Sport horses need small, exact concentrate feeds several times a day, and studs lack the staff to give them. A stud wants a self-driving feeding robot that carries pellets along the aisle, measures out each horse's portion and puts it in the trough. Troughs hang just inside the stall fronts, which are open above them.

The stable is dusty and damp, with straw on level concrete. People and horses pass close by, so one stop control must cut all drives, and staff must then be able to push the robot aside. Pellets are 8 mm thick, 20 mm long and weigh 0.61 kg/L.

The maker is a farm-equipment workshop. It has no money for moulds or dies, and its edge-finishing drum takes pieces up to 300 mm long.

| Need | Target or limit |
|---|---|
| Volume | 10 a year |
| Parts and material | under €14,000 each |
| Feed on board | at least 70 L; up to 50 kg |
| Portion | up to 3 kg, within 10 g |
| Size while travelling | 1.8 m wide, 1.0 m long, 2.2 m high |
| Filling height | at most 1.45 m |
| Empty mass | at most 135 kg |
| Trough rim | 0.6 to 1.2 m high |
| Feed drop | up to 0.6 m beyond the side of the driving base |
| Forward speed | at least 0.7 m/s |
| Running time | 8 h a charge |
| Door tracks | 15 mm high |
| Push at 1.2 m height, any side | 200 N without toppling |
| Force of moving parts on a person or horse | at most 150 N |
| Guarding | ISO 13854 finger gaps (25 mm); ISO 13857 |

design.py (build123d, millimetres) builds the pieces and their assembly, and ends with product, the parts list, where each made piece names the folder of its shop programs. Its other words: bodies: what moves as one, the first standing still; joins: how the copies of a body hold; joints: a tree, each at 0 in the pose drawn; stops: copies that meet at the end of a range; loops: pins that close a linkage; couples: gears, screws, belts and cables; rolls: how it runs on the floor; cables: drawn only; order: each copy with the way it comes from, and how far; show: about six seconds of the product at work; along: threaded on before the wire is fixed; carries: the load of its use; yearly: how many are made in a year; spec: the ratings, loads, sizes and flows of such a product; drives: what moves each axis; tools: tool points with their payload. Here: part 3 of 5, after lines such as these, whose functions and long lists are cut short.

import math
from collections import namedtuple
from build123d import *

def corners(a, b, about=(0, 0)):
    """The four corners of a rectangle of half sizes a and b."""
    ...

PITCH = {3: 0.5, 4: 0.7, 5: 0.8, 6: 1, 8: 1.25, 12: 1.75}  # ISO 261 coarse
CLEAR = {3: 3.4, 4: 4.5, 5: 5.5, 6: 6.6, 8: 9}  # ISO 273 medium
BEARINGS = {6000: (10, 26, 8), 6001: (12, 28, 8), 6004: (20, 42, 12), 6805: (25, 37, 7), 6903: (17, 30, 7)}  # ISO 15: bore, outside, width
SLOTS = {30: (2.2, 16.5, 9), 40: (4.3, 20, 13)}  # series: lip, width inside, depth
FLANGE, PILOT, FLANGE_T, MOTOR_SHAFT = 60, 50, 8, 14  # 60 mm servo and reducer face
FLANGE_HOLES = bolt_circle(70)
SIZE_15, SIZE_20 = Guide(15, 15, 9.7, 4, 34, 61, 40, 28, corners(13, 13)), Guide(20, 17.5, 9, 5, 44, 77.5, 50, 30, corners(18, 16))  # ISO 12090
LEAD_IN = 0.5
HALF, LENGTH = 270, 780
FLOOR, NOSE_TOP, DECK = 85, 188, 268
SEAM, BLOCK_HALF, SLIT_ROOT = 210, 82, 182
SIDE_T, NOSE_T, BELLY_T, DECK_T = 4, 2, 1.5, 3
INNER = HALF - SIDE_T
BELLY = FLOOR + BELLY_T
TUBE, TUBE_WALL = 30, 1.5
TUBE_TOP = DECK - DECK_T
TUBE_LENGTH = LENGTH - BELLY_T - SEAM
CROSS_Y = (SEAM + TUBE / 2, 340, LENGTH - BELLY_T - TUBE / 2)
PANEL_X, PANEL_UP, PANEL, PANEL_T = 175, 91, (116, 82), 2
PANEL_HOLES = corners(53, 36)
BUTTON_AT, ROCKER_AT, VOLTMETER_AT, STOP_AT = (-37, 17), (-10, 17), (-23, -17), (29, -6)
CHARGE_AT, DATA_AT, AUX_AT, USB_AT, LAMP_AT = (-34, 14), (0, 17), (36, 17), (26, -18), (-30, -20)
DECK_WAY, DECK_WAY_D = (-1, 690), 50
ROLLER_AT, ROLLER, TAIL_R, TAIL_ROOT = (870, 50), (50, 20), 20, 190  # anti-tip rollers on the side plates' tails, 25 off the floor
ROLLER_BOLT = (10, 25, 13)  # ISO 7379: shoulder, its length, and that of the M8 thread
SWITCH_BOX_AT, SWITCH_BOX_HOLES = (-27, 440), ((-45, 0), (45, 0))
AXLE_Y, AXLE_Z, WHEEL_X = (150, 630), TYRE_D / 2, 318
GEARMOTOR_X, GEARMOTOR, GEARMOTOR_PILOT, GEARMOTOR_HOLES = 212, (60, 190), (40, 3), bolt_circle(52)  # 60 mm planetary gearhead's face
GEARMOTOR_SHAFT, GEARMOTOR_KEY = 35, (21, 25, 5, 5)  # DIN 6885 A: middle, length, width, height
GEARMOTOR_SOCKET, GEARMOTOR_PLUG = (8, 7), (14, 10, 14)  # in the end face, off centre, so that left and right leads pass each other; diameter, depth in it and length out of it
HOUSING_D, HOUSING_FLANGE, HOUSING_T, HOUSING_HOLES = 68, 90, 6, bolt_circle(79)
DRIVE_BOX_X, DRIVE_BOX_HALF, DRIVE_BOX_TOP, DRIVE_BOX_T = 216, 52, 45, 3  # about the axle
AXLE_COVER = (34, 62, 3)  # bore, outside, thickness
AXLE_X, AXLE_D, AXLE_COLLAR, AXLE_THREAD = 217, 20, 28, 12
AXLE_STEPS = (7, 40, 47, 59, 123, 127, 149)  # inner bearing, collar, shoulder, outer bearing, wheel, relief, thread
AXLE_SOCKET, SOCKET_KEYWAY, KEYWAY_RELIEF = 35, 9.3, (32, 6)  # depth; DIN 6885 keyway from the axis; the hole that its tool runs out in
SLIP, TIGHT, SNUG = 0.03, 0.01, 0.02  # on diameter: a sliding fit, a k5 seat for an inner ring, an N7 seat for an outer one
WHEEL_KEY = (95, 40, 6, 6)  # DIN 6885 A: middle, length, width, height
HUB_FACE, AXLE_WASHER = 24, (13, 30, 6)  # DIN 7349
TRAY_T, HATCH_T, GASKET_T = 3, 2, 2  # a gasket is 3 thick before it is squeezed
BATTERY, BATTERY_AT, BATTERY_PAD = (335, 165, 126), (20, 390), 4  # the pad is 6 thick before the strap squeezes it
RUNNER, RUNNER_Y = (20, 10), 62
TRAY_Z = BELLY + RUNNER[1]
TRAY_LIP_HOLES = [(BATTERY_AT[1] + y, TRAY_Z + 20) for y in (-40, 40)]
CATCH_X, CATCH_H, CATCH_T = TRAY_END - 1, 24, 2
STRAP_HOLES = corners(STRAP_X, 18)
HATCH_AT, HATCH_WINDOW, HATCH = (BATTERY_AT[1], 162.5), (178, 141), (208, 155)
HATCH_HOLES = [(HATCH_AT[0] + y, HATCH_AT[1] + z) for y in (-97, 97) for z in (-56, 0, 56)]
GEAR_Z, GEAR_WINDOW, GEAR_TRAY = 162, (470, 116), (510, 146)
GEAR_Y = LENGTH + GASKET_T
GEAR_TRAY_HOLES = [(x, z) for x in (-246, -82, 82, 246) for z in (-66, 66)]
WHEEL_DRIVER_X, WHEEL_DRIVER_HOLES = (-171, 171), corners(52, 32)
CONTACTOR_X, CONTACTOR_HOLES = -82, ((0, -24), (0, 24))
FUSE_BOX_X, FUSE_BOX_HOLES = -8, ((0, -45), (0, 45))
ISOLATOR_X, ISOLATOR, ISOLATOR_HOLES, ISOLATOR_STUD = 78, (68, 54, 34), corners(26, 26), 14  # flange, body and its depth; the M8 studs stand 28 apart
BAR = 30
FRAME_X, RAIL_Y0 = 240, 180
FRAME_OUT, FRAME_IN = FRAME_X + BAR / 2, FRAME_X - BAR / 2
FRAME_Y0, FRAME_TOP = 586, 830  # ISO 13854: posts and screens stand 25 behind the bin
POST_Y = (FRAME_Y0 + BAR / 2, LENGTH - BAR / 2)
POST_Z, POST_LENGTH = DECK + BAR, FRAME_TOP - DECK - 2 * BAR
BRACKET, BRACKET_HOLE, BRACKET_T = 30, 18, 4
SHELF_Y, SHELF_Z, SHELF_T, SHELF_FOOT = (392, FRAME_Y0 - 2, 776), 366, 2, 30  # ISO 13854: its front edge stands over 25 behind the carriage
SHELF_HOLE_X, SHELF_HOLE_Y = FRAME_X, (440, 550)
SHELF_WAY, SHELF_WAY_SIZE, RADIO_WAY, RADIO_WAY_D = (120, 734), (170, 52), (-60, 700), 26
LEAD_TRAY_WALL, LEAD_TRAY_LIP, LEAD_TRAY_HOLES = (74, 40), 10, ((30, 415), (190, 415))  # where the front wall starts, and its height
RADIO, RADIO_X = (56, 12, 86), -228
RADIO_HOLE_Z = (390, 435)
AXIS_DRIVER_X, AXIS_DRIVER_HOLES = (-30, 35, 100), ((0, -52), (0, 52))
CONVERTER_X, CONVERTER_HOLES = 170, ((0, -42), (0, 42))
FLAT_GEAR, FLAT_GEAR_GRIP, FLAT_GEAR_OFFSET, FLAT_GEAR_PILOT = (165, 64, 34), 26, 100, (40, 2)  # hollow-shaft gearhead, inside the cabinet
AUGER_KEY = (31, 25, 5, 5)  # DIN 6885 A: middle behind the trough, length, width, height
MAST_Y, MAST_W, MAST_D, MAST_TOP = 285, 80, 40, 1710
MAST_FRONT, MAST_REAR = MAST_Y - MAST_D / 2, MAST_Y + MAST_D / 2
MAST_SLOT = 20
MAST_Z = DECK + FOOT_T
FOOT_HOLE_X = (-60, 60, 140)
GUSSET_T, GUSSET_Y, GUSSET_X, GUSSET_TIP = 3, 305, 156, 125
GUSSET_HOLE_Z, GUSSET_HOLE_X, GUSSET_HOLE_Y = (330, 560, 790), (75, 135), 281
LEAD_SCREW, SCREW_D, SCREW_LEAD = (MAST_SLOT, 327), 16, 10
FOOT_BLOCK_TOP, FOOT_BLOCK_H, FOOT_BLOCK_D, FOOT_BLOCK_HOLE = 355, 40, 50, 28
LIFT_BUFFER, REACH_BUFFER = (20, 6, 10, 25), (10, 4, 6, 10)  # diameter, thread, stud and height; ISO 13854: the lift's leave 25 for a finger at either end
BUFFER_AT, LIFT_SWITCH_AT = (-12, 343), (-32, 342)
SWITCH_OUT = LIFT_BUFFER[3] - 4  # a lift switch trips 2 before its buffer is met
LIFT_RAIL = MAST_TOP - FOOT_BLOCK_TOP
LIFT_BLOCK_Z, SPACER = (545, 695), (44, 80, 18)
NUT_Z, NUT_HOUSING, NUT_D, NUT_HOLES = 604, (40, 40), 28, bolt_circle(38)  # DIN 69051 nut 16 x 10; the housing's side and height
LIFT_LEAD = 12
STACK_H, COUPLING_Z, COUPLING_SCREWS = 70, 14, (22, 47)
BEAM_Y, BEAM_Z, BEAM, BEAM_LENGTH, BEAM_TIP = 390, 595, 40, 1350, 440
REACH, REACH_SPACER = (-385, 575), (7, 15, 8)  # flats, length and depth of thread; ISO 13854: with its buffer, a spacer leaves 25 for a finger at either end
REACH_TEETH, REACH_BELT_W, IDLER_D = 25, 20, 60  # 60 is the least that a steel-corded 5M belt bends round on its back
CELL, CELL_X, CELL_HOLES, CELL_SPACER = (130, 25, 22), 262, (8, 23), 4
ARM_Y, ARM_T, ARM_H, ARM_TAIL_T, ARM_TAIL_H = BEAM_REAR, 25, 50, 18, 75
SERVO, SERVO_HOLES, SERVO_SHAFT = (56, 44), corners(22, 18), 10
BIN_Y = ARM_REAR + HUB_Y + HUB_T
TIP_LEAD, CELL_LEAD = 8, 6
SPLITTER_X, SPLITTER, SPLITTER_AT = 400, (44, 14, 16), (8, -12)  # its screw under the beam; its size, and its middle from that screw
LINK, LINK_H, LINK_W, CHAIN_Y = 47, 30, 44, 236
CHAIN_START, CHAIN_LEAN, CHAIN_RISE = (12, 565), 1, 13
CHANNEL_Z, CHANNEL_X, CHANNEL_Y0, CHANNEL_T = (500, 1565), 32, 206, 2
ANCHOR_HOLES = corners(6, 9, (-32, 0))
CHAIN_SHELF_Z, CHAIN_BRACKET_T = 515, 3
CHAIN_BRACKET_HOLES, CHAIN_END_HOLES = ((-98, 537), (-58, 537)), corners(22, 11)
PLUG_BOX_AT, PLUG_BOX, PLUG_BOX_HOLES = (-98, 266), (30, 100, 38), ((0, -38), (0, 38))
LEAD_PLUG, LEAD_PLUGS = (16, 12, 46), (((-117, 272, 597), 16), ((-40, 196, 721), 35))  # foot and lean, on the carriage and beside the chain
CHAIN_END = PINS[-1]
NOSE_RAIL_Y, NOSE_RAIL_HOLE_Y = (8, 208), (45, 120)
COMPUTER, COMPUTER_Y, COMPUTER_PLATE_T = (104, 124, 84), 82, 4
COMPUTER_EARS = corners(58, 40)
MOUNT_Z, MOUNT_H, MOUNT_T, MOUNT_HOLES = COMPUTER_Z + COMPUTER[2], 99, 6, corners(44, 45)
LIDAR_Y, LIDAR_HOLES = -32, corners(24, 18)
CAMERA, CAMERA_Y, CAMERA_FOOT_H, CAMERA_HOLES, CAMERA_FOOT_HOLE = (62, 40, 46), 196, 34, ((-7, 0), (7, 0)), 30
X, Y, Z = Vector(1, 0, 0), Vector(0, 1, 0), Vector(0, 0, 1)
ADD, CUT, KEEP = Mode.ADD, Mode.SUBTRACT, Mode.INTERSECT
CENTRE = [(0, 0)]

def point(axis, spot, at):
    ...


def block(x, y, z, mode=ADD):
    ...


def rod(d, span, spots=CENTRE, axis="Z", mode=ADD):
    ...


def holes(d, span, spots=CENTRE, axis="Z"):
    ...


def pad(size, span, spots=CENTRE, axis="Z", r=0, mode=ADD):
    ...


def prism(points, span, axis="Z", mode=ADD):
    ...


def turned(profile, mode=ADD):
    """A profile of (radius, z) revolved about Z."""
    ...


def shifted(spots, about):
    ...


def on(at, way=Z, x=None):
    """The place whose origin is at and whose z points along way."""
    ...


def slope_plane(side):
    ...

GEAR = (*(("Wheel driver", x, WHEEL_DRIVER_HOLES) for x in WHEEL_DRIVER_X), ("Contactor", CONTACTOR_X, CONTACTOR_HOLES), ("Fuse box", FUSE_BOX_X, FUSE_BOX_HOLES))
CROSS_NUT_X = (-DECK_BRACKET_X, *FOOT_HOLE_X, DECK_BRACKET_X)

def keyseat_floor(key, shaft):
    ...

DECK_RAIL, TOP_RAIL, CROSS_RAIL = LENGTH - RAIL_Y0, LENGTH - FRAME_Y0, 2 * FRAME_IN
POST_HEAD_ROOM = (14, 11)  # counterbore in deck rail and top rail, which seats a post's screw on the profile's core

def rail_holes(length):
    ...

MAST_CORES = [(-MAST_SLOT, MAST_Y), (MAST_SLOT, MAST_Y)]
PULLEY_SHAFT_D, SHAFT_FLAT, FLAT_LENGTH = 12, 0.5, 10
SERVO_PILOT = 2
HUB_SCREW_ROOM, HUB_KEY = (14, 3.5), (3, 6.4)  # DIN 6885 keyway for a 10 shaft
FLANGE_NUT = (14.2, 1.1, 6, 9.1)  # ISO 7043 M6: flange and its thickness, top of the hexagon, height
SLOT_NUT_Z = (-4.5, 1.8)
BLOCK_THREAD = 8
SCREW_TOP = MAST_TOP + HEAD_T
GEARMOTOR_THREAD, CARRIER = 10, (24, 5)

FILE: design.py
def make_wheel_motor():
    """Gearhead, motor, brake and encoder. The socket is sunk in its end face, so that plug and lead follow it through the holes in drive box and side plate."""
    r, length, (plug, depth, _) = GEARMOTOR[0] / 2, GEARMOTOR[1], GEARMOTOR_PLUG
    with BuildPart() as motor:
        turned([(0, -length), (19, -length), (20, 1 - length), (20, 20 - length), (r - 1, 20 - length), (r - 1, -62), (r, -62), (r, -LEAD_IN), (r - LEAD_IN, 0), (0, 0)])
        rod(GEARMOTOR_PILOT[0] - SLIP, (0, GEARMOTOR_PILOT[1]))
        holes(plug, (-length, depth - length), [GEARMOTOR_SOCKET])
        holes(MOTOR_SHAFT + 0.1, (-25, GEARMOTOR_PILOT[1]))
        holes(CARRIER[0] + 0.1, (-25, CARRIER[1] - 24.9))
        holes(5, (-GEARMOTOR_THREAD, 0), GEARMOTOR_HOLES)
    return motor.part


def make_wheel_motor_shaft():
    middle, length, width, height = GEARMOTOR_KEY
    with BuildPart() as shaft:
        rod(MOTOR_SHAFT, (-25, GEARMOTOR_SHAFT))
        rod(CARRIER[0], (-25, CARRIER[1] - 25))
        pad((width, length), (0, keyseat_floor(GEARMOTOR_KEY, MOTOR_SHAFT) + height), [(0, middle)], "X", width / 2)
    return shaft.part


def make_wheel_motor_plug():
    (d, depth, out), end = GEARMOTOR_PLUG, -GEARMOTOR[1]
    with BuildPart() as plug:
        rod(d, (end - out, end + depth), [GEARMOTOR_SOCKET])
        chamfer(plug.edges().filter_by(GeomType.CIRCLE), 1)
    return plug.part


def octagon(size, cut, span):
    h = size / 2
    prism([(h, cut - h), (h, h - cut), (h - cut, h), (cut - h, h), (-h, h - cut), (-h, cut - h), (cut - h, -h), (h - cut, -h)], span)


def motor_face():
    pad((FLANGE, FLANGE), (0, FLANGE_T), r=5)
    rod(PILOT - SLIP, (-3, 0))
    holes(CLEAR[5], (0, FLANGE_T), FLANGE_HOLES)
    holes(MOTOR_SHAFT + 0.1, (-3, 20))


def make_motor_shaft():
    with BuildPart() as shaft:
        rod(MOTOR_SHAFT, (-30, 20))
        block((-7, 7), (-8, SHAFT_FLAT - MOTOR_SHAFT / 2), (-30, -8), CUT)
    return shaft.part


REDUCER_LENGTH = 70


def make_reducer():
    with BuildPart() as reducer:
        rod(54, (FLANGE_T, 49))
        octagon(57, 14, (49, REDUCER_LENGTH))
        motor_face()
    return reducer.part


def make_stepper(start):
    with BuildPart() as stepper:
        octagon(56, 13.5, (start, start + 69))
    return stepper.part


def make_encoder(start):
    with BuildPart() as encoder:
        octagon(57, 14, (start + 69, start + 87))
    return encoder.part


HOLLOW_SHAFT = 25


def make_flat_gearhead():
    """z = 0 is the face on the meter; the motor stands on that side too, beside the trough."""
    length, width, depth = FLAT_GEAR
    with BuildPart() as gearhead:
        pad((length, width), (0, depth), [((length - width) / 2, 0)], r=5)
        rod(FLAT_GEAR_PILOT[0] - SLIP, (-FLAT_GEAR_PILOT[1], 0))
        holes(HOLLOW_SHAFT + 0.1, (-FLAT_GEAR_PILOT[1], depth))
        holes(CLEAR[5], (0, depth), FLANGE_HOLES)
        holes(9.5, (FLAT_GEAR_GRIP, depth), FLANGE_HOLES)
    return gearhead.part


def make_hollow_shaft():
    width = AUGER_KEY[2]
    with BuildPart() as shaft:
        rod(HOLLOW_SHAFT, (0, FLAT_GEAR[2]))
        holes(MOTOR_SHAFT, (0, FLAT_GEAR[2]))
        block((-width / 2, width / 2), (0, SOCKET_KEYWAY), (0, FLAT_GEAR[2]), CUT)
    return shaft.part


def make_lift_motor():
    with BuildPart() as motor:
        octagon(FLANGE, 17, (FLANGE_T, 66))
        octagon(FLANGE - 2, 16, (66, 102))  # brake
        rod(52, (102, 126))  # encoder
        block((FLANGE / 2 - 2, FLANGE / 2 + 10), (-10, 10), (40, 90))
        motor_face()
    return motor.part


def make_bin_servo():
    size, length = SERVO
    with BuildPart() as servo:
        pad((size, size), (-length, 0), r=4)
        rod(BEARINGS[6903][1] - SNUG - SLIP, (0, SERVO_PILOT))
        holes(24, (1, SERVO_PILOT))
        holes(SERVO_SHAFT + 0.1, (-15, SERVO_PILOT))
        holes(CLEAR[4], (-length, 0), SERVO_HOLES)
    return servo.part


SERVO_SHAFT_END = BIN_Y - HUB_SCREW_ROOM[1] - ARM_Y


def make_bin_servo_shaft():
    with BuildPart() as shaft:
        rod(SERVO_SHAFT, (-15, SERVO_SHAFT_END))
        pad((HUB_KEY[0], 20), (0, HUB_KEY[1] - 0.2), [(0, 15)], "X", HUB_KEY[0] / 2)
        holes(4, (SERVO_SHAFT_END - 11, SERVO_SHAFT_END))
    return shaft.part


# ================================================================ bought: drag chain
PIN_D = 10


def link_plates(inner, outer):
    """Side plates of a link from its eyes at x = 0 to its pins at x = LINK; inner and outer say which halves it has."""
    h, w, gap = LINK_H / 2, LINK_W / 2, LINK_H / 2 + 0.5
    for side in (-1, 1):
        wide = lambda a, b: tuple(sorted((side * a, side * b)))
        block((gap, LINK - gap), wide(w - 6, w), (-h, h))
        if outer:
            block((0, gap), wide(w - 3, w), (-h, h))
            rod(LINK_H, wide(w - 3, w), axis="Y")
            holes(PIN_D, wide(w - 3, w), axis="Y")
        if inner:
            block((LINK - gap, LINK), wide(w - 6, w - 3.2), (-h, h))
            rod(LINK_H, wide(w - 6, w - 3.2), [(LINK, 0)], "Y")
            rod(PIN_D - 0.3, wide(w - 6, w), [(LINK, 0)], "Y")


def make_chain_link():
    h, gap = LINK_H / 2, LINK_H / 2 + 0.5
    with BuildPart() as link:
        link_plates(True, True)
        for z in (-h, h - 3):
            block((gap, LINK - gap), (-LINK_W / 2, LINK_W / 2), (z, z + 3))
    return link.part


ANCHOR_SEAT = CHAIN_START[0] - CHANNEL_X + CHANNEL_T


def make_chain_anchor():
    with BuildPart() as anchor:
        link_plates(True, False)
        block((2, LINK - LINK_H / 2 - 2), (-LINK_W / 2, LINK_W / 2), (ANCHOR_SEAT, -12))
        holes(4, (ANCHOR_SEAT, -12), shifted(ANCHOR_HOLES, (LINK, 0)))
    return anchor.part


CHAIN_END_SEAT = CHAIN_SHELF_Z - CHAIN_END[1]


def make_chain_end():
    h, w = LINK_H / 2, LINK_W / 2
    with BuildPart() as end:
        block((-28, 28), (-w, w), (CHAIN_END_SEAT, CHAIN_END_SEAT + 6))
        for span in ((-w, 3 - w), (w - 3, w)):
            block((-h, h), span, (CHAIN_END_SEAT, 0))
            rod(LINK_H, span, axis="Y")
            holes(PIN_D, span, axis="Y")
        pad((26, 30), (CHAIN_END_SEAT, CHAIN_END_SEAT + 6), r=5, mode=CUT)
        holes(4, (CHAIN_END_SEAT, CHAIN_END_SEAT + 6), CHAIN_END_HOLES)
    return end.part


# ================================================================ bought: electrics
UNIT_THREAD, SOCKET, SOCKET_H = 9, 13, 4


def make_unit(size, spots, fins, sockets):
    """A boxed electrical unit that stands on z = 0, with M4 holes underneath, and fins and keyed sockets on top."""
    with BuildPart() as unit:
        pad(size[:2], (0, size[2]), r=3)
        if fins:
            pad((size[0] + 2, 3), (size[2] - 10, size[2]), [(0, (k - (fins - 1) / 2) * 7) for k in range(fins)], mode=CUT)
        if sockets:
            pad((SOCKET, SOCKET), (size[2] - 10, size[2] + SOCKET_H), sockets.values(), r=1)
        holes(4, (0, UNIT_THREAD), spots)
    return unit.part


PLUG_BOX_SOCKETS = {name: (19 * (k - 2), z) for z, row in ((10, ("encoder in", "servo in", "signals", "reach in", "tip")), (29, (None, "reach", None, "inner", "outer")))
                    for k, name in enumerate(row) if name}
ENCODER_SOCKET = (0, -16)


def make_plug_box():
    """Eight keyed sockets in its left side, 19 apart, and the encoder's on top."""
    x, top = -PLUG_BOX[0] / 2, PLUG_BOX[2]
    with BuildPart() as box:
        pad(PLUG_BOX[:2], (0, top), r=3)
        pad((SOCKET, SOCKET), (x - SOCKET_H, x), PLUG_BOX_SOCKETS.values(), "X", 1)
        pad((SOCKET, SOCKET), (top, top + SOCKET_H), [ENCODER_SOCKET], r=1)
        holes(4, (0, UNIT_THREAD), PLUG_BOX_HOLES)
    return box.part


BATTERY_POSTS, POST_OUT, TERMINAL_FUSE = ((-55, 100), (55, 100)), 14, (28, 24)  # plus and minus, facing the hatch

def make_battery():
    with BuildPart() as battery:
        pad(BATTERY[:2], (0, BATTERY[2]), r=8)
        rod(18, (0, BATTERY[0] / 2 + POST_OUT), BATTERY_POSTS, "X")
        holes(8, (BATTERY[0] / 2, BATTERY[0] / 2 + POST_OUT), BATTERY_POSTS[:1], "X")
    return battery.part


def make_terminal_fuse():
    """Bolted on the plus post, under an insulating cap."""
    size, height = TERMINAL_FUSE
    with BuildPart() as part:
        pad((size, size), (0, height), r=4)
        rod(8, (2 - POST_OUT, 0))
    return part.part


def make_battery_pad():
    with BuildPart() as foam:
        pad((BATTERY[0] - 40, BATTERY[1] - 60), (0, BATTERY_PAD))
    return foam.part


BARREL = 14


def make_panel_device(m, bezel, height, body):
    """A round device for a hole of m: bezel above z = 0, threaded barrel and body below."""
    with BuildPart() as device:
        turned([(0, -body), (m / 2 - 1.5, -body), (m / 2 - 1.5, -BARREL), (m / 2, -BARREL), (m / 2, 0), (bezel / 2, 0), (bezel / 2, height / 2), (bezel / 2 - 2, height / 2),
                (bezel / 2 - 2, height, min(2, height / 3)), (0, height)])
    return device.part


def make_stop_mushroom():
    with BuildPart() as mushroom:
        turned([(0, 18), (10, 18), (10, 21), (19, 23), (19, 34, 5), (0, 37)])
    return mushroom.part


ISOLATOR_EAR, ISOLATOR_END = 6, ISOLATOR[2] + 12


def make_isolator():
    """Its flange lies on z = 0, outside the tray; the body and its two covered studs go through."""
    flange, body, depth = ISOLATOR
    with BuildPart() as isolator:
        pad((flange, flange), (-ISOLATOR_EAR, 0), r=7)
        rod(body, (-14, depth))
        pad((14, 50), (-32, -14), r=5)
        rod(18, (depth, ISOLATOR_END), [(0, -ISOLATOR_STUD), (0, ISOLATOR_STUD)])
        holes(CLEAR[4], (-ISOLATOR_EAR, 0), ISOLATOR_HOLES)
    return isolator.part


def make_snap_in(cut, height, body):
    """An oblong device that snaps into a window of the nose panels."""
    with BuildPart() as device:
        pad((cut[0] + 3, cut[1] + 3), (0, 2), r=1)
        pad((cut[0] - 4, cut[1] - 5), (2, height), r=1)
        pad((cut[0] - 0.2, cut[1] - 0.2), (-body, 0))
        for side in (-1, 1):
            prism([(side * (cut[1] / 2 - 0.1), -PANEL_T), (side * (cut[1] / 2 + 0.4), -PANEL_T), (side * (cut[1] / 2 - 0.1), -PANEL_T - 5)], (-3, 3), "X")
    return device.part


def make_data_plug():
    with BuildPart() as plug:
        turned([(8.5, 4), (10.5, 4), (10.5, 14), (8.5, 16), (8.5, 32), (0, 32), (0, 8), (8.5, 8)])
    return plug.part


def make_plug_boot():
    with BuildPart() as boot:
        turned([(0, 32), (9, 32), (9, 42), (4, 50), (0, 50)])
    return boot.part


def make_lead_plug():
    with BuildPart() as plug:
        pad(LEAD_PLUG[:2], (8, LEAD_PLUG[2] - 8), r=2)
        pad((LEAD_PLUG[0] - 5, LEAD_PLUG[1] - 2), (0, LEAD_PLUG[2]), r=3)
    return plug.part


def make_splitter():
    """Parts the tip's lead into the servo's and the load cell's. Its origin is at its screw, under the beam."""
    with BuildPart() as splitter:
        pad(SPLITTER[:2], (-SPLITTER[2], 0), [SPLITTER_AT], r=3)
        pad((16, 16), (-EAR, 0), r=3)
        holes(CLEAR[5], (-EAR, 0))
    return splitter.part


SWITCH_LENGTH = 36


def make_limit_switch():
    with BuildPart() as switch:
        turned([(0, -SWITCH_LENGTH), (3, -SWITCH_LENGTH), (4, 1 - SWITCH_LENGTH), (4, -0.5), (3.5, 0), (0, 0)])
    return switch.part


def make_load_cell():
    length, width, height = CELL
    with BuildPart() as cell:
        block((0, length), (-width / 2, width / 2), (0, height))
        holes(17, (-width / 2, width / 2), [(length / 2 + x, height / 2) for x in (-16, 16)], "Y")
        pad((32, 8), (-width / 2, width / 2), [(length / 2, height / 2)], "Y", mode=CUT)
        holes(6, (0, height), [(x, 0) for x in CELL_HOLES])
        holes(CLEAR[6], (0, height), [(length - x, 0) for x in CELL_HOLES])
    return cell.part


EAR = 3


def make_computer():
    w, d, h = COMPUTER[0] / 2, COMPUTER[1] / 2, COMPUTER[2]
    with BuildPart() as computer:
        block((-w, w), (-d, d), (0, h))
        block((-w - 12, w + 12), (-d + 10, d - 10), (0, EAR))
        pad((12, 5), (-d, d), [(side * w, 14 + 10 * k) for side in (-1, 1) for k in range(7)], "Y", mode=CUT)
        pad((2 * w - 22, h - 14), (-d, 4 - d), [(0, h / 2)], "Y", 4, CUT)
        pad((56, 58), (-d - 6, 4 - d), [(8, h / 2 + 2)], "Y", 5)  # fan cover
        rod(5, (-d - 7.5, -d - 6), corners(22, 23, (8, h / 2 + 2)), "Y")
        holes(CLEAR[4], (0, EAR), COMPUTER_EARS)
        holes(4, (h - UNIT_THREAD, h), MOUNT_HOLES)
    return computer.part


def make_lidar():
    with BuildPart() as lidar:
        pad((65, 65), (0, 27), r=4)
        turned([(0, 27), (29, 27), (24, 34), (24, 38), (0, 38)])
        holes(3, (0, 6), LIDAR_HOLES)
    return lidar.part


def make_lidar_dome():
    with BuildPart() as dome:
        with Locations((0, 0, 38)):
            Sphere(22, arc_size1=0, align=(Align.CENTER, Align.CENTER, Align.MIN))
    return dome.part


def make_eared_box(size, spots, m, plug=0):
    with BuildPart() as box:
        pad(size[:2], (0, size[2]), r=3)
        pad((2 * spots[1][0] + 2.5 * m, 16), (0, EAR), r=3)
        holes(CLEAR[m], (0, EAR), spots)
        if plug:
            rod(plug, (-size[1] / 2 - 8, 0), [(-12, size[2] / 2)], "Y")
    return box.part


def make_camera():
    with BuildPart() as camera:
        pad(CAMERA[:2], (0, CAMERA[2]))
        fillet(camera.edges().filter_by(Axis.Y), 6)
        rod(22, (0, CAMERA[0] / 2 + 4), [(0, CAMERA[2] / 2)], "X")
        holes(3, (0, 6), CAMERA_HOLES)
    return camera.part


RADIO_SEAT = 8


def make_radio():
    spots = [(-FRAME_X - RADIO_X, z - SHELF_Z - 2) for z in RADIO_HOLE_Z]
    with BuildPart() as radio:
        block((-RADIO[0] / 2, RADIO[0] / 2), (-RADIO[1], 0), (0, RADIO[2]))
        holes(CLEAR[5], (-RADIO[1], 0), spots, "Y")
        holes(10, (-RADIO[1], -RADIO_SEAT), spots, "Y")
    return radio.part


# ================================================================ parts list
GREY, HOPPER_GREY, WHITE, BLACK = "#b3b5b9 paint", "#a4a6a8 paint", "#eceef2 paint", "#1b1b1e paint"
S235, DC01, C45, INOX = "mild steel S235", "steel DC01", "steel C45", "stainless steel 304"
SHEET_AL, BAR_AL, PROFILE_AL = "aluminium 5052-H32", "aluminium 6061-T6", "aluminium 6063-T6"
MADE = {
    (S235, GREY): ("Side plate", "Hatch side plate", "Drive box", "Long tube", "Cross tube", "Battery runner"),
    (DC01, GREY): ("Nose", "Nose cheek", "Belly", "Tray catch", "Hatch"),
    (DC01, "zinc steel"): ("Battery strap",),
    (S235, "zinc steel"): ("Axle cover", "Bearing cover", "Belt anchor"),
    (S235, WHITE): ("Cell bracket",),
    (C45, "zinc steel"): ("Axle", "Pulley shaft"),
    (SHEET_AL, GREY): ("Deck",),
    (SHEET_AL, "#9b9a98 paint"): ("Gusset",),
    (SHEET_AL, "#555a68 paint"): ("Driver panel",),
    (SHEET_AL, BLACK): ("Switch panel", "Socket panel", "Computer plate"),
    (SHEET_AL, WHITE): ("Shelf", "Bin wrap", "Bin front wall", "Bin rear wall"),
    (SHEET_AL, "aluminium"): ("Chain channel", "Chain bracket", "Switchgear tray", "Battery tray", "Hopper grid", "Screw cover", "Lead tray"),
    (PROFILE_AL, "aluminium"): ("Deck rail", "Post", "Top rail", "Cross rail", "Nose rail", "Mast", "Beam", "Mast nut strip", "Beam nut strip"),
    (BAR_AL, WHITE): ("Top plate",),
    (BAR_AL, "aluminium"): ("Bearing housing", "Meter housing", "Foot plate", "End plate", "Belt clamp", "Cell seat", "Cell spacer", "Tip arm", "Bearing spacer", "Bin hub"),
    (BAR_AL, "#1b1b1e anodised aluminium"): ("Foot block", "Mast head", "Coupling housing", "Block spacer", "Nut housing", "Carriage plate", "Saddle", "Pulley case", "Pulley lid"),
    (INOX, HOPPER_GREY): ("Hopper long wall", "Hopper short wall", "Hopper flange"),  # bare inside, where the feed runs
    (INOX, "stainless steel"): ("Gate", "Gate guide", "Trough", "Trough front", "Trough rear", "Outlet tube", "Spout wrap", "Spout front", "Spout rear", "Auger shaft", "Stop bush"),
    ("PP", "#dfe1ea plastic"): ("Side screen",),  # a knocked upright bends aside and springs back
    ("PP", "#c4c5c9 plastic"): ("Rear screen",),
    ("acrylic", "white plastic"): ("Plaque",),
    ("PETG", "white plastic"): ("Sensor mount", "Corner guard", "Cable clip", "Board hood"),
    ("PETG", "#c8323c plastic"): ("Camera foot",),
    ("FR4", "green plastic"): ("Controller board",),
}
PIECES = {name: {"folder": name.lower().replace(" ", "_"), "material": material, "finish": finish} for (material, finish), names in MADE.items() for name in names}


def thread(m, start, end, male=False, pitch=None):
    return {"male": male, "d": m, "pitch": pitch or PITCH[m], "from": list(start), "to": list(end)}


def taps(m, spots, span, axis="Z"):
    return [thread(m, point(axis, spot, span[0]), point(axis, spot, span[1])) for spot in spots]


def buy(piece, name, material, finish, grams=None, threads=None, **more):
    PIECES[piece] = {"bought": name, "material": material, "finish": finish, **({"grams": grams} if grams else {}), **({"threads": threads} if threads else {}), **more}


for piece, standard in {"Axle nut": "ISO7040 M12", "Nut M6": "ISO4032 M6", "Lock nut M6": "ISO7040 M6", "Lock nut M8": "ISO7040 M8", "Switch nut": "ISO4035 M8x1",
                        "Clinch nut M3": "CLINCH M3", "Clinch nut M4": "CLINCH M4", "Clinch nut M5": "CLINCH M5",
                        "Standoff": "STANDOFF M3x10", "Insert": "INSERT M3x5", "Idler pin": "ISO2338 8x60", "Stop pin": "ISO2338 8x30",
                        **{f"Bearing {number} {ring}": f"BEARING {number}" for number in BEARINGS for ring in ("inner", "outer")}}.items():
    PIECES[piece] = {"bought": standard}
for m in (5, 6):
    buy(f"Slot nut M{m}", f"T-slot nut with spring ball, slot 8, M{m}", "steel", "zinc steel", threads=taps(m, CENTRE, SLOT_NUT_Z))  # the ball keeps it where it is pushed; it is not drawn
for m in (16, 22):
    buy(f"Panel nut M{m}", f"panel nut M{m} x 1", "brass", "nickel", threads=[thread(m, (0, 0, 0), (0, 0, 4), pitch=1)])
buy("Rivet nut", "flush rivet nut M6", "steel", "zinc steel", threads=taps(6, CENTRE, (-12, 0)))
buy("Flange nut", "nylon-insert flange nut ISO 7043 M6", "steel", "zinc steel", threads=taps(6, CENTRE, (0, FLANGE_NUT[3])))
buy("Axle washer", "heavy washer DIN 7349 M12", "steel", "zinc steel")
buy("Hub washer", "large washer ISO 7093 M4", "steel", "zinc steel")
buy("Corner bracket", "die-cast corner bracket 30 x 30", "aluminium", "aluminium")
buy("Auger washer", "plain washer ISO 7089 M8, stainless", "stainless steel", "stainless steel")
buy("Bush washer", "large washer ISO 7093 M6, stainless", "stainless steel", "stainless steel")
buy("Auger key", "parallel key DIN 6885 A 5 x 5 x 25", "steel", "steel")
buy("Wheel key", "parallel key DIN 6885 A 6 x 6 x 40", "steel", "steel")
buy("Auger flight", "continuous screw flighting 50 x 16 x 2, pitch 40, right-handed, stainless 304", INOX, "stainless steel")
buy("Flange bearing", "self-aligning oval flange bearing 12 mm, holes 48 apart, sealed, stainless", "stainless steel", "stainless steel", 70)
buy("Flange bearing ring", PIECES["Flange bearing"]["bought"], "stainless steel", "stainless steel", 12)
buy("Roller", "polyamide wheel 50 x 20, plain bore 10, 100 kg", "PA6", "black plastic")
buy("Roller bolt", "shoulder screw ISO 7379 10 x 25, M8", "steel", "blackened steel", threads=[thread(8, (0, 0, 0), (0, 0, -ROLLER_BOLT[2]), True)])
for piece, (d, m, stud, height) in (("Lift buffer", LIFT_BUFFER), ("Reach buffer", REACH_BUFFER)):
    buy(piece, f"rubber buffer {d} x {height}, 65 Shore A, with M{m} stud", "rubber NR", "black rubber", threads=[thread(m, (0, 0, 0), (0, 0, -stud), True)])
buy("Reach spacer", f"hexagonal spacer M{REACH_BUFFER[1]} x {REACH_SPACER[1]}, with a stud of {REACH_BUFFER[2]} and a threaded end", "steel", "zinc steel",
    threads=[thread(REACH_BUFFER[1], (0, 0, 0), (0, 0, -REACH_BUFFER[2]), True), *taps(REACH_BUFFER[1], CENTRE, (REACH_SPACER[1] - REACH_SPACER[2], REACH_SPACER[1]))])
for d in (CELL_LEAD, TIP_LEAD, LIFT_LEAD):
    buy(f"P-clip {d}", f"rubber-lined cable clamp {d}, P-clip for M5", "steel", "zinc steel", 4)
buy("Battery pad", "self-adhesive EPDM foam pad, 6 thick", "foam", "black rubber", 25)
for piece in ("Hatch gasket", "Tray gasket"):
    buy(piece, "self-adhesive EPDM foam sealing strip, 3 thick", "foam", "black rubber", 8)
buy("Gate felt", "self-adhesive felt sealing strip 9 x 2", "felt", "white felt", 3)
buy("Shelf grommet", "grommet edging for 2 mm sheet", "rubber EPDM", "black rubber")
buy("Radio grommet", f"cable grommet {RADIO_WAY_D}", "rubber EPDM", "black rubber")
buy("Deck grommet", f"split multi-cable membrane grommet {DECK_WAY_D}", "rubber EPDM", "black rubber")
buy("Lip seal", "shaft lip seal 15 x 26 x 7 NBR", "rubber NBR", "black rubber")
buy("Tyre", "pneumatic wheel 3.00-4 with keyed aluminium rim", "rubber NR", "#2e2e31 rubber", 1050)
buy("Rim", PIECES["Tyre"]["bought"], "aluminium", "aluminium", 550, inside=BLACK)
buy("Wheel motor", "brushless servo motor 60 mm, 24 V 250 W 3000 rpm, with 50:1 planetary gearhead for 35 Nm and 70 peak, encoder, power-off brake and keyed plug", "steel", BLACK, 2380,
    taps(5, GEARMOTOR_HOLES, (0, -GEARMOTOR_THREAD)))
buy("Wheel motor shaft", PIECES["Wheel motor"]["bought"], "steel", "steel", 70)
buy("Wheel motor plug", PIECES["Wheel motor"]["bought"], "PA6", "black plastic", 8)
buy("Reach pulley", "timing pulley HTD 5M-20, 25 teeth", "aluminium", "aluminium", threads=taps(5, [(0, REACH_BELT_W / 2 + 2)], (-17.5, -PULLEY_SHAFT_D / 2), "Y"))
buy("Reach belt", "open timing belt HTD 5M-20, steel-corded polyurethane, 1380 long", "TPU", "#1c1a20 rubber", 105)
buy("Belt bight", PIECES["Reach belt"]["bought"], "TPU", "#1c1a20 rubber", 12)
buy("Idler", "smooth belt idler 60 x 24 on two sealed bearings", "aluminium", "aluminium", 120)
buy("Idler sleeve", PIECES["Idler"]["bought"], "steel", "steel", 15)
buy("Coupling", "jaw coupling 30 x 40, bores 10 and 14", "aluminium", "aluminium", 65, taps(5, [(0, COUPLING_SCREWS[0])], (-15, -5), "Y") + taps(5, [(0, COUPLING_SCREWS[1])], (-15, -7), "Y"))
for axis_name, length, size, per_metre, grams in (("Lift", LIFT_RAIL, SIZE_20, 2210, 300), ("Beam", BEAM_LENGTH, SIZE_15, 1420, 180)):
    buy(f"{axis_name} rail", f"linear guide size {size.rail_w}, rail {length} with two wiper-sealed blocks", "steel", "steel", round(per_metre * length / 1000))
    buy(f"{axis_name} block", PIECES[f"{axis_name} rail"]["bought"], "steel", "steel", grams, taps(size.m, size.holes, (size.height - BLOCK_THREAD, size.height)))
buy("Ball screw", "ball screw 16 x 10 with flanged nut, machined ends", "steel", "steel", 1940, [thread(12, (0, 0, SCREW_TOP + 1), (0, 0, SCREW_TOP + 12), True, 1)])
buy("Ball nut", PIECES["Ball screw"]["bought"], "steel", "steel", 230)
buy("Lock nut", "self-locking bearing nut M12 x 1", "steel", "blackened steel", threads=[thread(12, (0, 0, 0), (0, 0, 9), pitch=1)])
buy("Lift motor", "servo motor 60 mm, 24 V 200 W 0.64 Nm, with multi-turn absolute encoder and power-off brake", "steel", BLACK, 1350)
buy("Lift motor shaft", PIECES["Lift motor"]["bought"], "steel", "steel", 60)
for drive_name, rating, gear_grams in (("Reach", "1 Nm, with multi-turn absolute encoder and 3:1 planetary gearhead", 680), ("Meter", "1.2 Nm, with 10:1 hollow-shaft flat gearhead", 800)):
    name = f"closed-loop stepper motor 57 mm, 24 V 4 A {rating}"
    for part_name, material, finish, grams in (("reducer", "steel", BLACK, gear_grams), ("stepper", "steel", "aluminium", 850), ("encoder", "ABS", "black plastic", 60), ("motor shaft", "steel", "steel", 60)):
        buy(f"{drive_name} {part_name}", name, material, finish, grams)
buy("Bin servo", "geared servo motor 24 V 8 Nm with absolute encoder and power-off brake, RS-485", "aluminium", BLACK, 400)
buy("Bin servo shaft", PIECES["Bin servo"]["bought"], "steel", "steel", 30, taps(4, CENTRE, (SERVO_SHAFT_END - 11, SERVO_SHAFT_END)))
CHAIN = "drag chain 24 x 32, pitch 47, radius 75, with end brackets that have brass nuts and cable tie combs"
buy("Chain link", CHAIN, "PA6-GF30", "#1a1a1c plastic")
buy("Chain anchor", CHAIN, "PA6-GF30", "#1a1a1c plastic", threads=taps(4, shifted(ANCHOR_HOLES, (LINK, 0)), (ANCHOR_SEAT, -12)))
buy("Chain end", CHAIN, "PA6-GF30", "#1a1a1c plastic", threads=taps(4, CHAIN_END_HOLES, (CHAIN_END_SEAT, CHAIN_END_SEAT + 6)))
buy("Battery", "LiFePO4 battery 25.6 V 40 Ah with protection board and thermistor, 120 A", "ABS", "#26324a plastic", 9000, taps(8, BATTERY_POSTS[:1], (BATTERY[0] / 2, BATTERY[0] / 2 + POST_OUT), "X"))
buy("Terminal fuse", "battery terminal fuse 58 V 125 A with holder and cap", "PA6-GF30 V0", "red plastic", 60, [thread(8, (0, 0, 0), (0, 0, 2 - POST_OUT), True)])
buy("Isolator", "panel-mount battery isolator switch 48 V 275 A, M8 studs", "PA6-GF30 V0", "red plastic", 200)
buy("Plug box", "keyed plug box, nine sockets, 8 A a pole", "PA6", "#cfd0b4 plastic", 90, taps(4, PLUG_BOX_HOLES, (0, UNIT_THREAD)))
FUSE_WAYS = (("to contactor", "from contactor", "left brakes", "left", "charge", "servo"), ("voltmeter", "lamp", "usb", "aux", "rocker", "power"), ("right", "plus", "right brakes", "minus", "logic", "axes"))
UNITS = {  # size, holes, fins, sockets
    "Wheel driver": ((124, 84, 30), WHEEL_DRIVER_HOLES, 9, {"front": (-20, 32), "rear": (20, 32), "supply": (0, -4), "next": (48, 10), "bus": (-48, 10), "release": (0, -30)}),
    "Contactor": ((44, 64, 60), CONTACTOR_HOLES, 0, {"in": (-13, -24), "out": (-13, -5), "coil": (10, 24)}),
    "Fuse box": ((64, 110, 38), FUSE_BOX_HOLES, 0, {way: (u, 18 * (k - 2.5)) for column, u in zip(FUSE_WAYS, (-20, 0, 20)) for k, way in enumerate(column)}),
    "Axis driver": ((34, 118, 66), AXIS_DRIVER_HOLES, 0, {"supply": (0, 45), "on": (0, 27), "motor": (0, 9), "encoder": (0, -9), "bus": (0, -27), "next": (0, -45)}),
    "Converter": ((70, 100, 32), CONVERTER_HOLES, 11, {"in": (-20, 35), "on": (-20, -35), "computer": (0, 35), "switch": (20, 35), "radio": (20, -35)}),
}
for piece, name, material, finish, grams in (
        ("Wheel driver", "twin brushless motor driver 24 V 2 x 30 A with brake outputs and a 24 V release input, RS-485", "aluminium", BLACK, 420),
        ("Contactor", "DC contactor 150 A, coil 24 V 6 W", "PA6-GF30 V0", "black plastic", 300),
        ("Fuse box", "covered fuse box 32 V 150 A with two rails, twelve fused ways and return bar", "PA6-GF30 V0", "black plastic", 250),
        ("Axis driver", "servo and stepper driver 24 V 20 A, with a torque limit for each direction, following-error trip and brake output, RS-485", "aluminium", BLACK, 280),
        ("Converter", "DC converter 24 V to 12 V 10 A", "aluminium", "aluminium", 280)):
    buy(piece, name, material, finish, grams, taps(4, UNITS[piece][1], (0, UNIT_THREAD)))
for piece, name, m, material, finish, grams in (
        ("Stop button", "latching emergency stop button 22 mm, two break contacts 24 V 3 A", 22, "PA6", "white plastic", 35),
        ("Power button", "latching lit push button 16 mm, 24 V 5 A", 16, "PA6", "#a3182b plastic", 15),
        ("Charge socket", "charging socket 22 mm with cap, 29 V 15 A", 22, "PA6", "black plastic", 30),
        ("Data socket", "keyed circular socket 16 mm, 6 poles 5 A", 16, "brass", "nickel", 15),
        ("Aux socket", "keyed circular socket 16 mm with cap, 24 V 5 A", 16, "PA6", "black plastic", 18),
        ("Lamp", "panel lamp 16 mm, 24 V 20 mA", 16, "PC", "dark grey plastic", 8)):
    buy(piece, name, material, finish, grams, [thread(m, (0, 0, 0), (0, 0, -BARREL), True, 1)])
buy("Stop mushroom", PIECES["Stop button"]["bought"], "PA6", "#d8283c plastic", 12)
buy("Rocker", "snap-in momentary rocker switch 24 V 6 A", "PA6", "dark grey plastic", 5)
buy("Voltmeter", "snap-in panel voltmeter 5 to 30 V, red digits", "ABS", "#c81e32 plastic", 18)
buy("USB socket", "snap-in twin USB charging socket with flap, 24 V to 5 V 1 A", "ABS", "#33363c plastic", 18)
buy("Data plug", "keyed circular plug 16 mm, 6 poles 5 A", "PA6", "black plastic", 18)
buy("Plug boot", PIECES["Data plug"]["bought"], "TPE", "#3a5f9a plastic", 5)
buy("Lead plug", "keyed in-line cable plug, 6 poles, on the encoder lead", "PA6", "white plastic", 8)
buy("Splitter", "moulded Y-splitter with fixing ear, on a high-flex hybrid lead: 2 x 0.75 mm2, a bus pair and a screened quad", "TPU", "black plastic", 18)
buy("Limit switch", "inductive proximity switch M8 x 1, 6 mm on all metals, 24 V, PNP normally closed", "brass", "nickel", 12, [thread(8, (0, 0, -1), (0, 0, 1 - SWITCH_LENGTH), True, 1)])
buy("Load cell", "single-point load cell 10 kg, class C3", "aluminium", "aluminium", 150, taps(6, [(x, 0) for x in CELL_HOLES], (0, CELL[2])))
buy("Computer", "finned edge computer 12 V 25 W", "aluminium", "#202024 paint", 1000, taps(4, MOUNT_HOLES, (COMPUTER[2] - UNIT_THREAD, COMPUTER[2])))
buy("Lidar", "360 degree lidar 12 V 6.5 W", "aluminium", "#9fa2a8 paint", 225, taps(3, LIDAR_HOLES, (0, 6)))
buy("Lidar dome", PIECES["Lidar"]["bought"], "PC", "#10302c plastic", 40)
buy("Inertial unit", "inertial sensor, USB 5 V 0.2 W", "aluminium", BLACK, 35)
buy("Network switch", "Ethernet switch 12 V 3 W", "aluminium", BLACK, 120)
buy("Camera", "depth camera, USB 5 V 2 W", "aluminium", BLACK, 110, taps(3, CAMERA_HOLES, (0, 6)))
buy("Radio", "4G and Wi-Fi radio with flat antenna, 12 V 4 W", "ABS", "#12a53c plastic", 60)


# ================================================================ assembly: each copy's place, body, joins and step
# Every screw without a lock nut, and every set screw, goes in with a medium thread locker; it is not listed as a join
PLACES, BODIES, JOINS, ORDER, SCREWS = {}, {"chassis": []}, [], [], {}
STANDARDS = {"Cap": "ISO4762", "Button": "ISO7380", "Sunk": "ISO10642", "Hex": "ISO4017", "Set": "ISO4026"}


def copy_of(piece, place, body):
    PLACES.setdefault(piece, []).append(place)
    name = f"{piece}-{len(PLACES[piece])}"
    BODIES.setdefault(body, []).append(name)
    return name


def join(how, one, *others):
    JOINS.extend([one, other, how] for other in others)


def at(place, *local):
    return (place * Pos(*local)).position


def way_of(place, *local):
    return at(place, *local) - place.position


class Bench:
    """A run of assembly steps: the main line, or a group that is built aside and then taken to another bench."""

    def __init__(self, name=None, body="chassis"):
        self.name, self.body, self.steps = name, body, [] if name else ORDER

    def step(self, names, way=Z, travel=60, **how):
        move = how or {"from": [round(v, 6) for v in way], "travel": travel}
        self.steps.append({"put": names, **(move if self.steps else {})})

    def put(self, piece, place, way=Z, travel=60, body=None, **how):
        name = copy_of(piece, place, body or self.body)
        self.step([name], way, travel, **how)
        return name

    def several(self, piece, places, way=Z, travel=60, body=None, **how):
        names = [copy_of(piece, place, body or self.body) for place in places]
        self.step(names, way, travel, **how)
        return names

    def unit(self, parts, place, way=Z, travel=60, **how):
        """The parts of one bought unit, each with its body."""
        names = [copy_of(piece, place, body or self.body) for piece, body in parts.items()]
        self.step(names, way, travel, **how)
        return names

    def bearing(self, number, place, way, housing, turning):
        inner, outer = self.unit({f"Bearing {number} inner": turning, f"Bearing {number} outer": None}, place, way, 40)
        join("press", housing, outer)
        return inner

    def bearing_on(self, number, place, way, travel, shaft, turning, standing="chassis"):
        """A bearing that is pressed on its shaft, and whose outer ring slides into the housing."""
        join("press", shaft, self.unit({f"Bearing {number} inner": turning, f"Bearing {number} outer": standing}, place, way, travel)[0])

    def take(self, group, way=Z, travel=60, **how):
        ORDER.append({"group": group.name, "steps": group.steps})
        self.step([f"@{group.name}"], way, travel, **how)

    def screws(self, kind, m, length, spots, way, body=None, clear=10, **how):
        piece = f"{kind} screw M{m}x{length}"
        SCREWS[piece], PIECES[piece] = (kind, m, length), {"bought": f"{STANDARDS[kind]} M{m}x{length}"}
        return self.several(piece, [on(spot, way) for spot in spots], way, length + clear, body, **how)

    def slot_screws(self, kind, m, length, spots, way, host, grip, clear=10):
        """Screws through a thickness of grip into nuts in the slots of host."""
        host.nuts(m, [Vector(spot) - way * grip for spot in spots], way)
        return self.screws(kind, m, length, spots, way, clear=clear)

    def bracket(self, corner, up, out):
        """A corner bracket with one leg along out and one along up; gives the seats of its two screws."""
        self.put("Corner bracket", on(corner, up, out), (up + out).normalized())
        return (lambda reach=BRACKET_HOLE: [Vector(corner) + out * reach + up * BRACKET_T]), (lambda reach=BRACKET_HOLE: [Vector(corner) + up * reach + out * BRACKET_T])


class Profile(Bench):
    """A length of profile, whose slot nuts are slid in from its end before it is fitted."""

    def __init__(self, piece, start, along, length, series=30, body="chassis", x=None):
        super().__init__(f"{piece.lower()} {len(PLACES.get(piece, [])) + 1}", body)
        self.along, self.length, self.lip = along, length, SLOTS[series][0]
        self.put(piece, on(start, along, x or (Y if along == X else X)))
        self.steps.append({"put": [], "from": list(along), "travel": length})

    def nuts(self, m, spots, way):
        self.steps[1]["put"] += [copy_of(f"Slot nut M{m}", on(Vector(spot) - way * self.lip, way, self.along), self.body) for spot in spots]


def points(axis, spots, height):
    return [point(axis, spot, height) for spot in spots]


def local(place, spots, height):
    return [at(place, u, v, height) for u, v in spots]


line = Bench()
SIDES = (-1, 1)

# ---------------------------------------------------------------- the welded tub
belly = line.put("Belly", Pos())
join("press", belly, *line.several("Clinch nut M5", [on(spot, -Y) for spot in points("Y", shifted(GEAR_TRAY_HOLES, (0, GEAR_Z)), LENGTH - BELLY_T)], -Y))
sides = [line.put(piece, Pos(min(side * HALF, side * INNER), 0, 0), X * side) for side, piece in zip(SIDES, ("Side plate", "Hatch side plate"))]
for side, plate in zip(SIDES, sides):
    join("weld", plate, belly)  # MIG, stitched, and the seams sealed before coating; a mandrel holds each axle's four bores in line
    for box in line.several("Drive box", [Pos(side * DRIVE_BOX_X, y, AXLE_Z) * Rot(0, 0, 90 - 90 * side) for y in AXLE_Y], Z, 200):
        join("weld", box, plate, belly)
runners = line.several("Battery runner", [Pos(0, BATTERY_AT[1] + side * RUNNER_Y, BELLY + RUNNER[1] / 2) for side in SIDES], Z, 200)
join("weld", belly, *runners)
join("weld", line.put("Tray catch", Pos(CATCH_X, BATTERY_AT[1], BELLY), Z, 200), belly, *runners)
group = Bench("nose")
nose = group.put("Nose", Pos())
join("press", nose, *group.several("Clinch nut M5", [on((0, y, DECK - NOSE_T), -Z) for y in NOSE_RAIL_HOLE_Y], -Z, 200))
for side in SIDES:
    under = -slope_plane(side).z_dir
    join("press", nose, *group.several("Clinch nut M3", [on(spot, under) for spot in local(Location(slope_plane(side)), PANEL_HOLES, -NOSE_T)], under, 200))
line.take(group, -Y, 220)
join("weld", nose, belly, *sides, *line.several("Nose cheek", [Pos(min(side * BLOCK_HALF, side * (BLOCK_HALF - NOSE_T)), 0, 0) for side in SIDES], Z, 100))
cross_tubes = line.several("Cross tube", [Pos(0, y, TUBE_TOP - TUBE / 2) for y in CROSS_Y])
for side, plate in zip(SIDES, sides):
    join("weld", line.put("Long tube", Pos(side * (INNER - TUBE / 2), SEAM + TUBE_LENGTH / 2, TUBE_TOP - TUBE / 2) * Rot(0, 0, 90)), plate, *cross_tubes)
for y, cross_tube in zip(CROSS_Y, cross_tubes):
    join("crimp", cross_tube, *line.several("Rivet nut", [Pos(x, y, TUBE_TOP) for x in CROSS_NUT_X]))  # drawn as sleeves, without head and bulge

# ---------------------------------------------------------------- wheel drives, fitted from outside, and anti-tip rollers, fitted from between the tails
WHEELS = [(f"{end} {hand}", side, y) for end, y in zip(("front", "rear"), AXLE_Y) for hand, side in zip(("left", "right"), SIDES)]
for name, side, y in WHEELS:
    wheel, out, face = f"{name} wheel", X * side, HALF + HOUSING_T
    axle_at = lambda x, toward=-Y: on((side * x, y, AXLE_Z), out, toward)
    shaft, cassette = Bench(f"{name} axle", wheel), Bench(f"{name} cassette")
    axle = shaft.put("Axle", axle_at(AXLE_X))
    shaft.bearing_on(6805, axle_at(AXLE_X), -out, 40, axle, wheel)
    shaft.bearing_on(6004, axle_at(AXLE_X + AXLE_STEPS[2]), out, 120, axle, wheel)
    cassette.put("Bearing housing", axle_at(GEARMOTOR_X))
    cassette.take(shaft, out, 100)
    cassette.step([copy_of("Wheel motor", axle_at(GEARMOTOR_X, Z), "chassis"), copy_of("Wheel motor shaft", axle_at(GEARMOTOR_X), wheel),
                   copy_of("Wheel motor plug", axle_at(GEARMOTOR_X, Z), "chassis")], -out)
    cassette.put("Axle cover", axle_at(face), out, 120)
    cassette.screws("Cap", 5, 75, local(axle_at(face), GEARMOTOR_HOLES, AXLE_COVER[2]), out)
    line.take(cassette, out, 280)
    line.screws("Cap", 5, 12, local(axle_at(face), HOUSING_HOLES, 0), out)
    key_at = axle_at(AXLE_X) * Pos(0, keyseat_floor(WHEEL_KEY, AXLE_D), WHEEL_KEY[0])
    line.put("Wheel key", key_at, way_of(key_at, 0, 1, 0), body=wheel)
    line.unit({"Rim": wheel, "Tyre": wheel}, axle_at(WHEEL_X), out, 120)
    line.put("Axle washer", axle_at(WHEEL_X + HUB_FACE), out, body=wheel)
    line.put("Axle nut", axle_at(WHEEL_X + HUB_FACE + AXLE_WASHER[2]), out, body=wheel)
ROLLERS = [(f"{hand} roller", side) for hand, side in zip(("left", "right"), SIDES)]
ROLLER_X = INNER - ROLLER_BOLT[1] / 2
for name, side in ROLLERS:
    roller_at, group = lambda x, way=X * -side: on((side * x, *ROLLER_AT), way), Bench(name)
    group.put("Roller bolt", roller_at(INNER))
    group.put("Roller", roller_at(ROLLER_X), X * side, body=name)
    line.take(group, X * -side)
    line.put("Lock nut M8", roller_at(HALF, X * side), X * side)

# ---------------------------------------------------------------- switchgear, battery, panels and deck
gear_at = lambda x, out=0: on((x, GEAR_Y + out, GEAR_Z), -Y, X)
group = Bench("switchgear")
tray = group.put("Switchgear tray", gear_at(0))
join("press", tray, *group.several("Clinch nut M4", [gear_at(ISOLATOR_X) * Pos(spot) for spot in ISOLATOR_HOLES], -Y))
join("glue", tray, group.put("Tray gasket", gear_at(0), -Y))
group.put("Isolator", gear_at(ISOLATOR_X, TRAY_T), Y, 80)
group.screws("Button", 4, 12, local(gear_at(ISOLATOR_X, TRAY_T), ISOLATOR_HOLES, -ISOLATOR_EAR), Y)
for piece, x, spots in GEAR:
    group.put(piece, gear_at(x), -Y, 80)
    group.screws("Button", 4, 10, local(gear_at(x), spots, -TRAY_T), Y)
line.take(group, Y, 150)
line.screws("Button", 5, 10, local(gear_at(0), GEAR_TRAY_HOLES, -TRAY_T), Y)
group, strap, on_tray = Bench("battery"), Bench("battery strap"), Pos(*BATTERY_AT, TRAY_Z + TRAY_T)
tray = group.put("Battery tray", Pos(0, BATTERY_AT[1], TRAY_Z))
join("press", tray, *group.several("Clinch nut M5", [on(spot, -X) for spot in points("X", TRAY_LIP_HOLES, HALF + GASKET_T - TRAY_T)], -X, 20))
join("glue", tray, group.put("Battery pad", on_tray))
battery_at = on_tray * Pos(0, 0, BATTERY_PAD)
group.put("Battery", battery_at)
join("press", strap.put("Battery strap", on_tray), *strap.several("Clinch nut M5", [on_tray * Pos(x, y, BELLY_T) for x, y in STRAP_HOLES], Z, 160))
group.take(strap, Z, 200)
group.screws("Button", 5, 8, local(on_tray, STRAP_HOLES, -TRAY_T), -Z)
line.take(group, X, 500)
PLUS, MINUS = (at(battery_at, BATTERY[0] / 2 + POST_OUT, y, z) for y, z in BATTERY_POSTS)
line.put("Terminal fuse", on(PLUS, X, Y), X, 100)
group = Bench("hatch")
join("glue", group.put("Hatch", Pos(HALF + GASKET_T, 0, 0)), group.put("Hatch gasket", on((HALF, *HATCH_AT), X, Y), -X))
line.take(group, X, 120)
line.screws("Button", 5, 10, points("X", [*HATCH_HOLES, *TRAY_LIP_HOLES], HALF + GASKET_T + HATCH_T), X)
for side, piece, round_ones, snapped in (
        (-1, "Switch panel", (({"Stop button": None, "Stop mushroom": None}, 22, STOP_AT), ({"Power button": None}, 16, BUTTON_AT)), (("Rocker", ROCKER_AT), ("Voltmeter", VOLTMETER_AT))),
        (1, "Socket panel", (({"Charge socket": None}, 22, CHARGE_AT), ({"Data socket": None}, 16, DATA_AT), ({"Aux socket": None}, 16, AUX_AT), ({"Lamp": None}, 16, LAMP_AT)), (("USB socket", USB_AT),))):
    place, out = Location(slope_plane(side)), slope_plane(side).z_dir
    group = Bench(piece.lower())
    panel = group.put(piece, place)
    for parts, m, spot in round_ones:
        group.unit(parts, place * Pos(*spot, PANEL_T), out)
        group.put(f"Panel nut M{m}", place * Pos(*spot, -4), -out)
    for device, spot in snapped:
        join("snap", panel, group.put(device, place * Pos(*spot, PANEL_T), out))
    line.take(group, out)
    line.screws("Button", 3, 6, local(place, PANEL_HOLES, PANEL_T), out)
DATA_PLUG = Location(slope_plane(1)) * Pos(*DATA_AT, PANEL_T)
join("press", "Data socket-1", line.unit({"Data plug": None, "Plug boot": None}, DATA_PLUG, slope_plane(1).z_dir)[0])  # plugged in and held by its screwed ring
group = Bench("deck")
deck = group.put("Deck", Pos(0, 0, TUBE_TOP))
join("press", deck, *group.several("Clinch nut M4", [on(spot, -Z) for spot in points("Z", shifted(SWITCH_BOX_HOLES, SWITCH_BOX_AT), TUBE_TOP)], -Z))
line.take(group)  # its seams to the nose and the side plates are filled with a bead of sealant, which is not drawn
line.screws("Button", 6, 16, [(x, CROSS_Y[2], DECK) for x in FOOT_HOLE_X], Z)
join("snap", deck, line.put("Deck grommet", Pos(*DECK_WAY, TUBE_TOP)))
line.put("Network switch", Pos(*SWITCH_BOX_AT, DECK))
line.screws("Button", 4, 10, points("Z", shifted(SWITCH_BOX_HOLES, SWITCH_BOX_AT), DECK + EAR), Z)

# ---------------------------------------------------------------- cabinet frame and shelf
deck_rails, posts = {}, {}
for side in SIDES:
    x, frame = side * FRAME_X, Bench(f"side frame {SIDES.index(side) + 1}")
    deck_rails[side] = Profile("Deck rail", (x, RAIL_Y0, DECK + BAR / 2), Y, DECK_RAIL)
    frame.take(deck_rails[side])
    for y in POST_Y:
        posts[side, y] = Profile("Post", (x, y, POST_Z), Z, POST_LENGTH)
        frame.take(posts[side, y])
    frame.screws("Cap", 8, 40, [(x, y, DECK + POST_HEAD_ROOM[1]) for y in POST_Y], -Z)
    frame.put("Top rail", on((x, FRAME_Y0, FRAME_TOP - BAR / 2), Y, X))
    frame.screws("Cap", 8, 40, [(x, y, FRAME_TOP - POST_HEAD_ROOM[1]) for y in POST_Y], Z)
    line.take(frame)
    for y in CROSS_Y:
        foot, flank = line.bracket((side * FRAME_IN, y, DECK), Z, X * -side)
        line.slot_screws("Cap", 6, 12, flank(BAR / 2), X * -side, deck_rails[side], BRACKET_T)
        line.screws("Cap", 6, 20, foot(), Z)
cross_rails = {}

for y in POST_Y:
    cross_rails[y] = Profile("Cross rail", (-FRAME_IN, y, FRAME_TOP - BAR / 2), X, CROSS_RAIL)
    line.take(cross_rails[y])
    for side in SIDES:
        foot, flank = line.bracket((side * FRAME_IN, y, FRAME_TOP - BAR), -Z, X * -side)
        line.slot_screws("Cap", 6, 12, flank(), X * -side, posts[side, y], BRACKET_T, 50)
        line.slot_screws("Cap", 6, 12, foot(), -Z, cross_rails[y], BRACKET_T, 50)
group = Bench("shelf")
shelf = group.put("Shelf", Pos(0, 0, POST_Z))
join("press", shelf, *group.several("Clinch nut M4", [on(spot, -Z) for spot in points("Z", LEAD_TRAY_HOLES, SHELF_Z - SHELF_T)], -Z, 80))
join("snap", shelf, group.put("Shelf grommet", Pos(*SHELF_WAY, SHELF_Z - SHELF_T)), group.put("Radio grommet", Pos(*RADIO_WAY, SHELF_Z - SHELF_T)))
line.take(group, -Y, 600)
for side in SIDES:
    line.slot_screws("Button", 5, 10, [(side * SHELF_HOLE_X, y, POST_Z + SHELF_T) for y in SHELF_HOLE_Y], Z, deck_rails[side], SHELF_T)
line.put("Radio", Pos(RADIO_X, FRAME_Y0, SHELF_Z + 2), path=[[0, -20, 0], [0, 0, 500]])
line.slot_screws("Button", 5, 16, [(-FRAME_X, FRAME_Y0 - RADIO_SEAT, z) for z in RADIO_HOLE_Z], -Y, posts[-1, POST_Y[0]], RADIO_SEAT)


# ---------------------------------------------------------------- mast and lift
def motor_stack(bench, base, motor, turning):
    """Coupling, its housing and a motor with a 60 mm face, on the pilot at base."""
    bench.put("Coupling", base, body=turning)
    bench.screws("Set", 5, 8, [at(base, 0, SHAFT_FLAT - 5 - 8, COUPLING_SCREWS[0])], -Y, turning)
    bench.put("Coupling housing", base, Z, 80)
    bench.unit(motor, base * Pos(0, 0, STACK_H))
    bench.screws("Cap", 5, 90, local(base, FLANGE_HOLES, STACK_H + FLANGE_T), Z)
    bench.screws("Set", 5, 8, [at(base, 0, SHAFT_FLAT - MOTOR_SHAFT / 2 - 8, COUPLING_SCREWS[1])], -Y, turning)


def guide(bench, piece, size, host, place, length, blocks, body):
    """A rail on its nut strip, and its blocks, slid on from the end."""
    along, out = way_of(place, 1, 0, 0), way_of(place, 0, 0, 1)
    host.put(f"{piece} nut strip", place * Pos(0, 0, -host.lip), along, length)
    name = "Lift" if piece == "Mast" else piece
    bench.put(f"{name} rail", place, out)
    bench.screws("Cap", size.m, 20, local(place, rail_holes(length), size.seat), out)
    bench.several(f"{name} block", [on(spot, out, along) for spot in blocks], along, length, body)


tower = Bench("tower")
mast = Profile("Mast", (0, MAST_Y, MAST_Z), Z, MAST_TOP - MAST_Z, 40)
tower.take(mast)
tower.put("Foot plate", Pos(0, 0, DECK), -Z)
tower.screws("Sunk", 8, 30, points("Z", MAST_CORES, DECK), -Z)
for x, _ in MAST_CORES:
    foot, flank = tower.bracket((x, MAST_FRONT, MAST_Z), Z, -Y)
    tower.slot_screws("Cap", 6, 16, flank(), -Y, mast, BRACKET_T)
    tower.screws("Cap", 6, 10, foot(), Z)
tower.put("Gusset", Pos(0, 0, MAST_Z), X)
tower.slot_screws("Button", 6, 12, [(MAST_W / 2 + GUSSET_T, MAST_Y, z) for z in GUSSET_HOLE_Z], X, mast, GUSSET_T)
tower.screws("Button", 6, 10, [(x, GUSSET_HOLE_Y, MAST_Z + GUSSET_T) for x in GUSSET_HOLE_X], Z)
guide(tower, "Mast", SIZE_20, mast, on((-MAST_SLOT, MAST_REAR, MAST_TOP - LIFT_RAIL / 2), Y, Z), LIFT_RAIL, [(-MAST_SLOT, MAST_REAR, z) for z in LIFT_BLOCK_Z], "carriage")
group = Bench("foot block")
housing = group.put("Foot block", Pos(0, 0, FOOT_BLOCK_TOP))
group.bearing(6000, Pos(*LEAD_SCREW, FOOT_BLOCK_TOP - BEARINGS[6000][2]), Z, housing, "lift screw")
group.put("Limit switch", Pos(*LIFT_SWITCH_AT, FOOT_BLOCK_TOP + SWITCH_OUT))
group.put("Switch nut", Pos(*LIFT_SWITCH_AT, FOOT_BLOCK_TOP))
group.put("Lift buffer", Pos(*BUFFER_AT, FOOT_BLOCK_TOP))
tower.take(group, Y)
tower.slot_screws("Cap", 6, 60, [(x, MAST_REAR + FOOT_BLOCK_D, FOOT_BLOCK_TOP - FOOT_BLOCK_HOLE) for x, _ in MAST_CORES], Y, mast, FOOT_BLOCK_D)
spindle = Bench("ball screw", "carriage")
ball_screw = copy_of("Ball screw", Pos(*LEAD_SCREW, 0), "lift screw")
spindle.step([ball_screw, copy_of("Ball nut", Pos(*LEAD_SCREW, NUT_Z), "carriage")])
spindle.put("Nut housing", Pos(*LEAD_SCREW, NUT_Z), Z, MAST_TOP - NUT_Z + 80)
spindle.screws("Cap", 5, 20, points("Z", shifted(NUT_HOLES, LEAD_SCREW), NUT_Z - 10), -Z)
group = Bench("mast head")
housing = group.put("Mast head", Pos(0, 0, MAST_TOP))
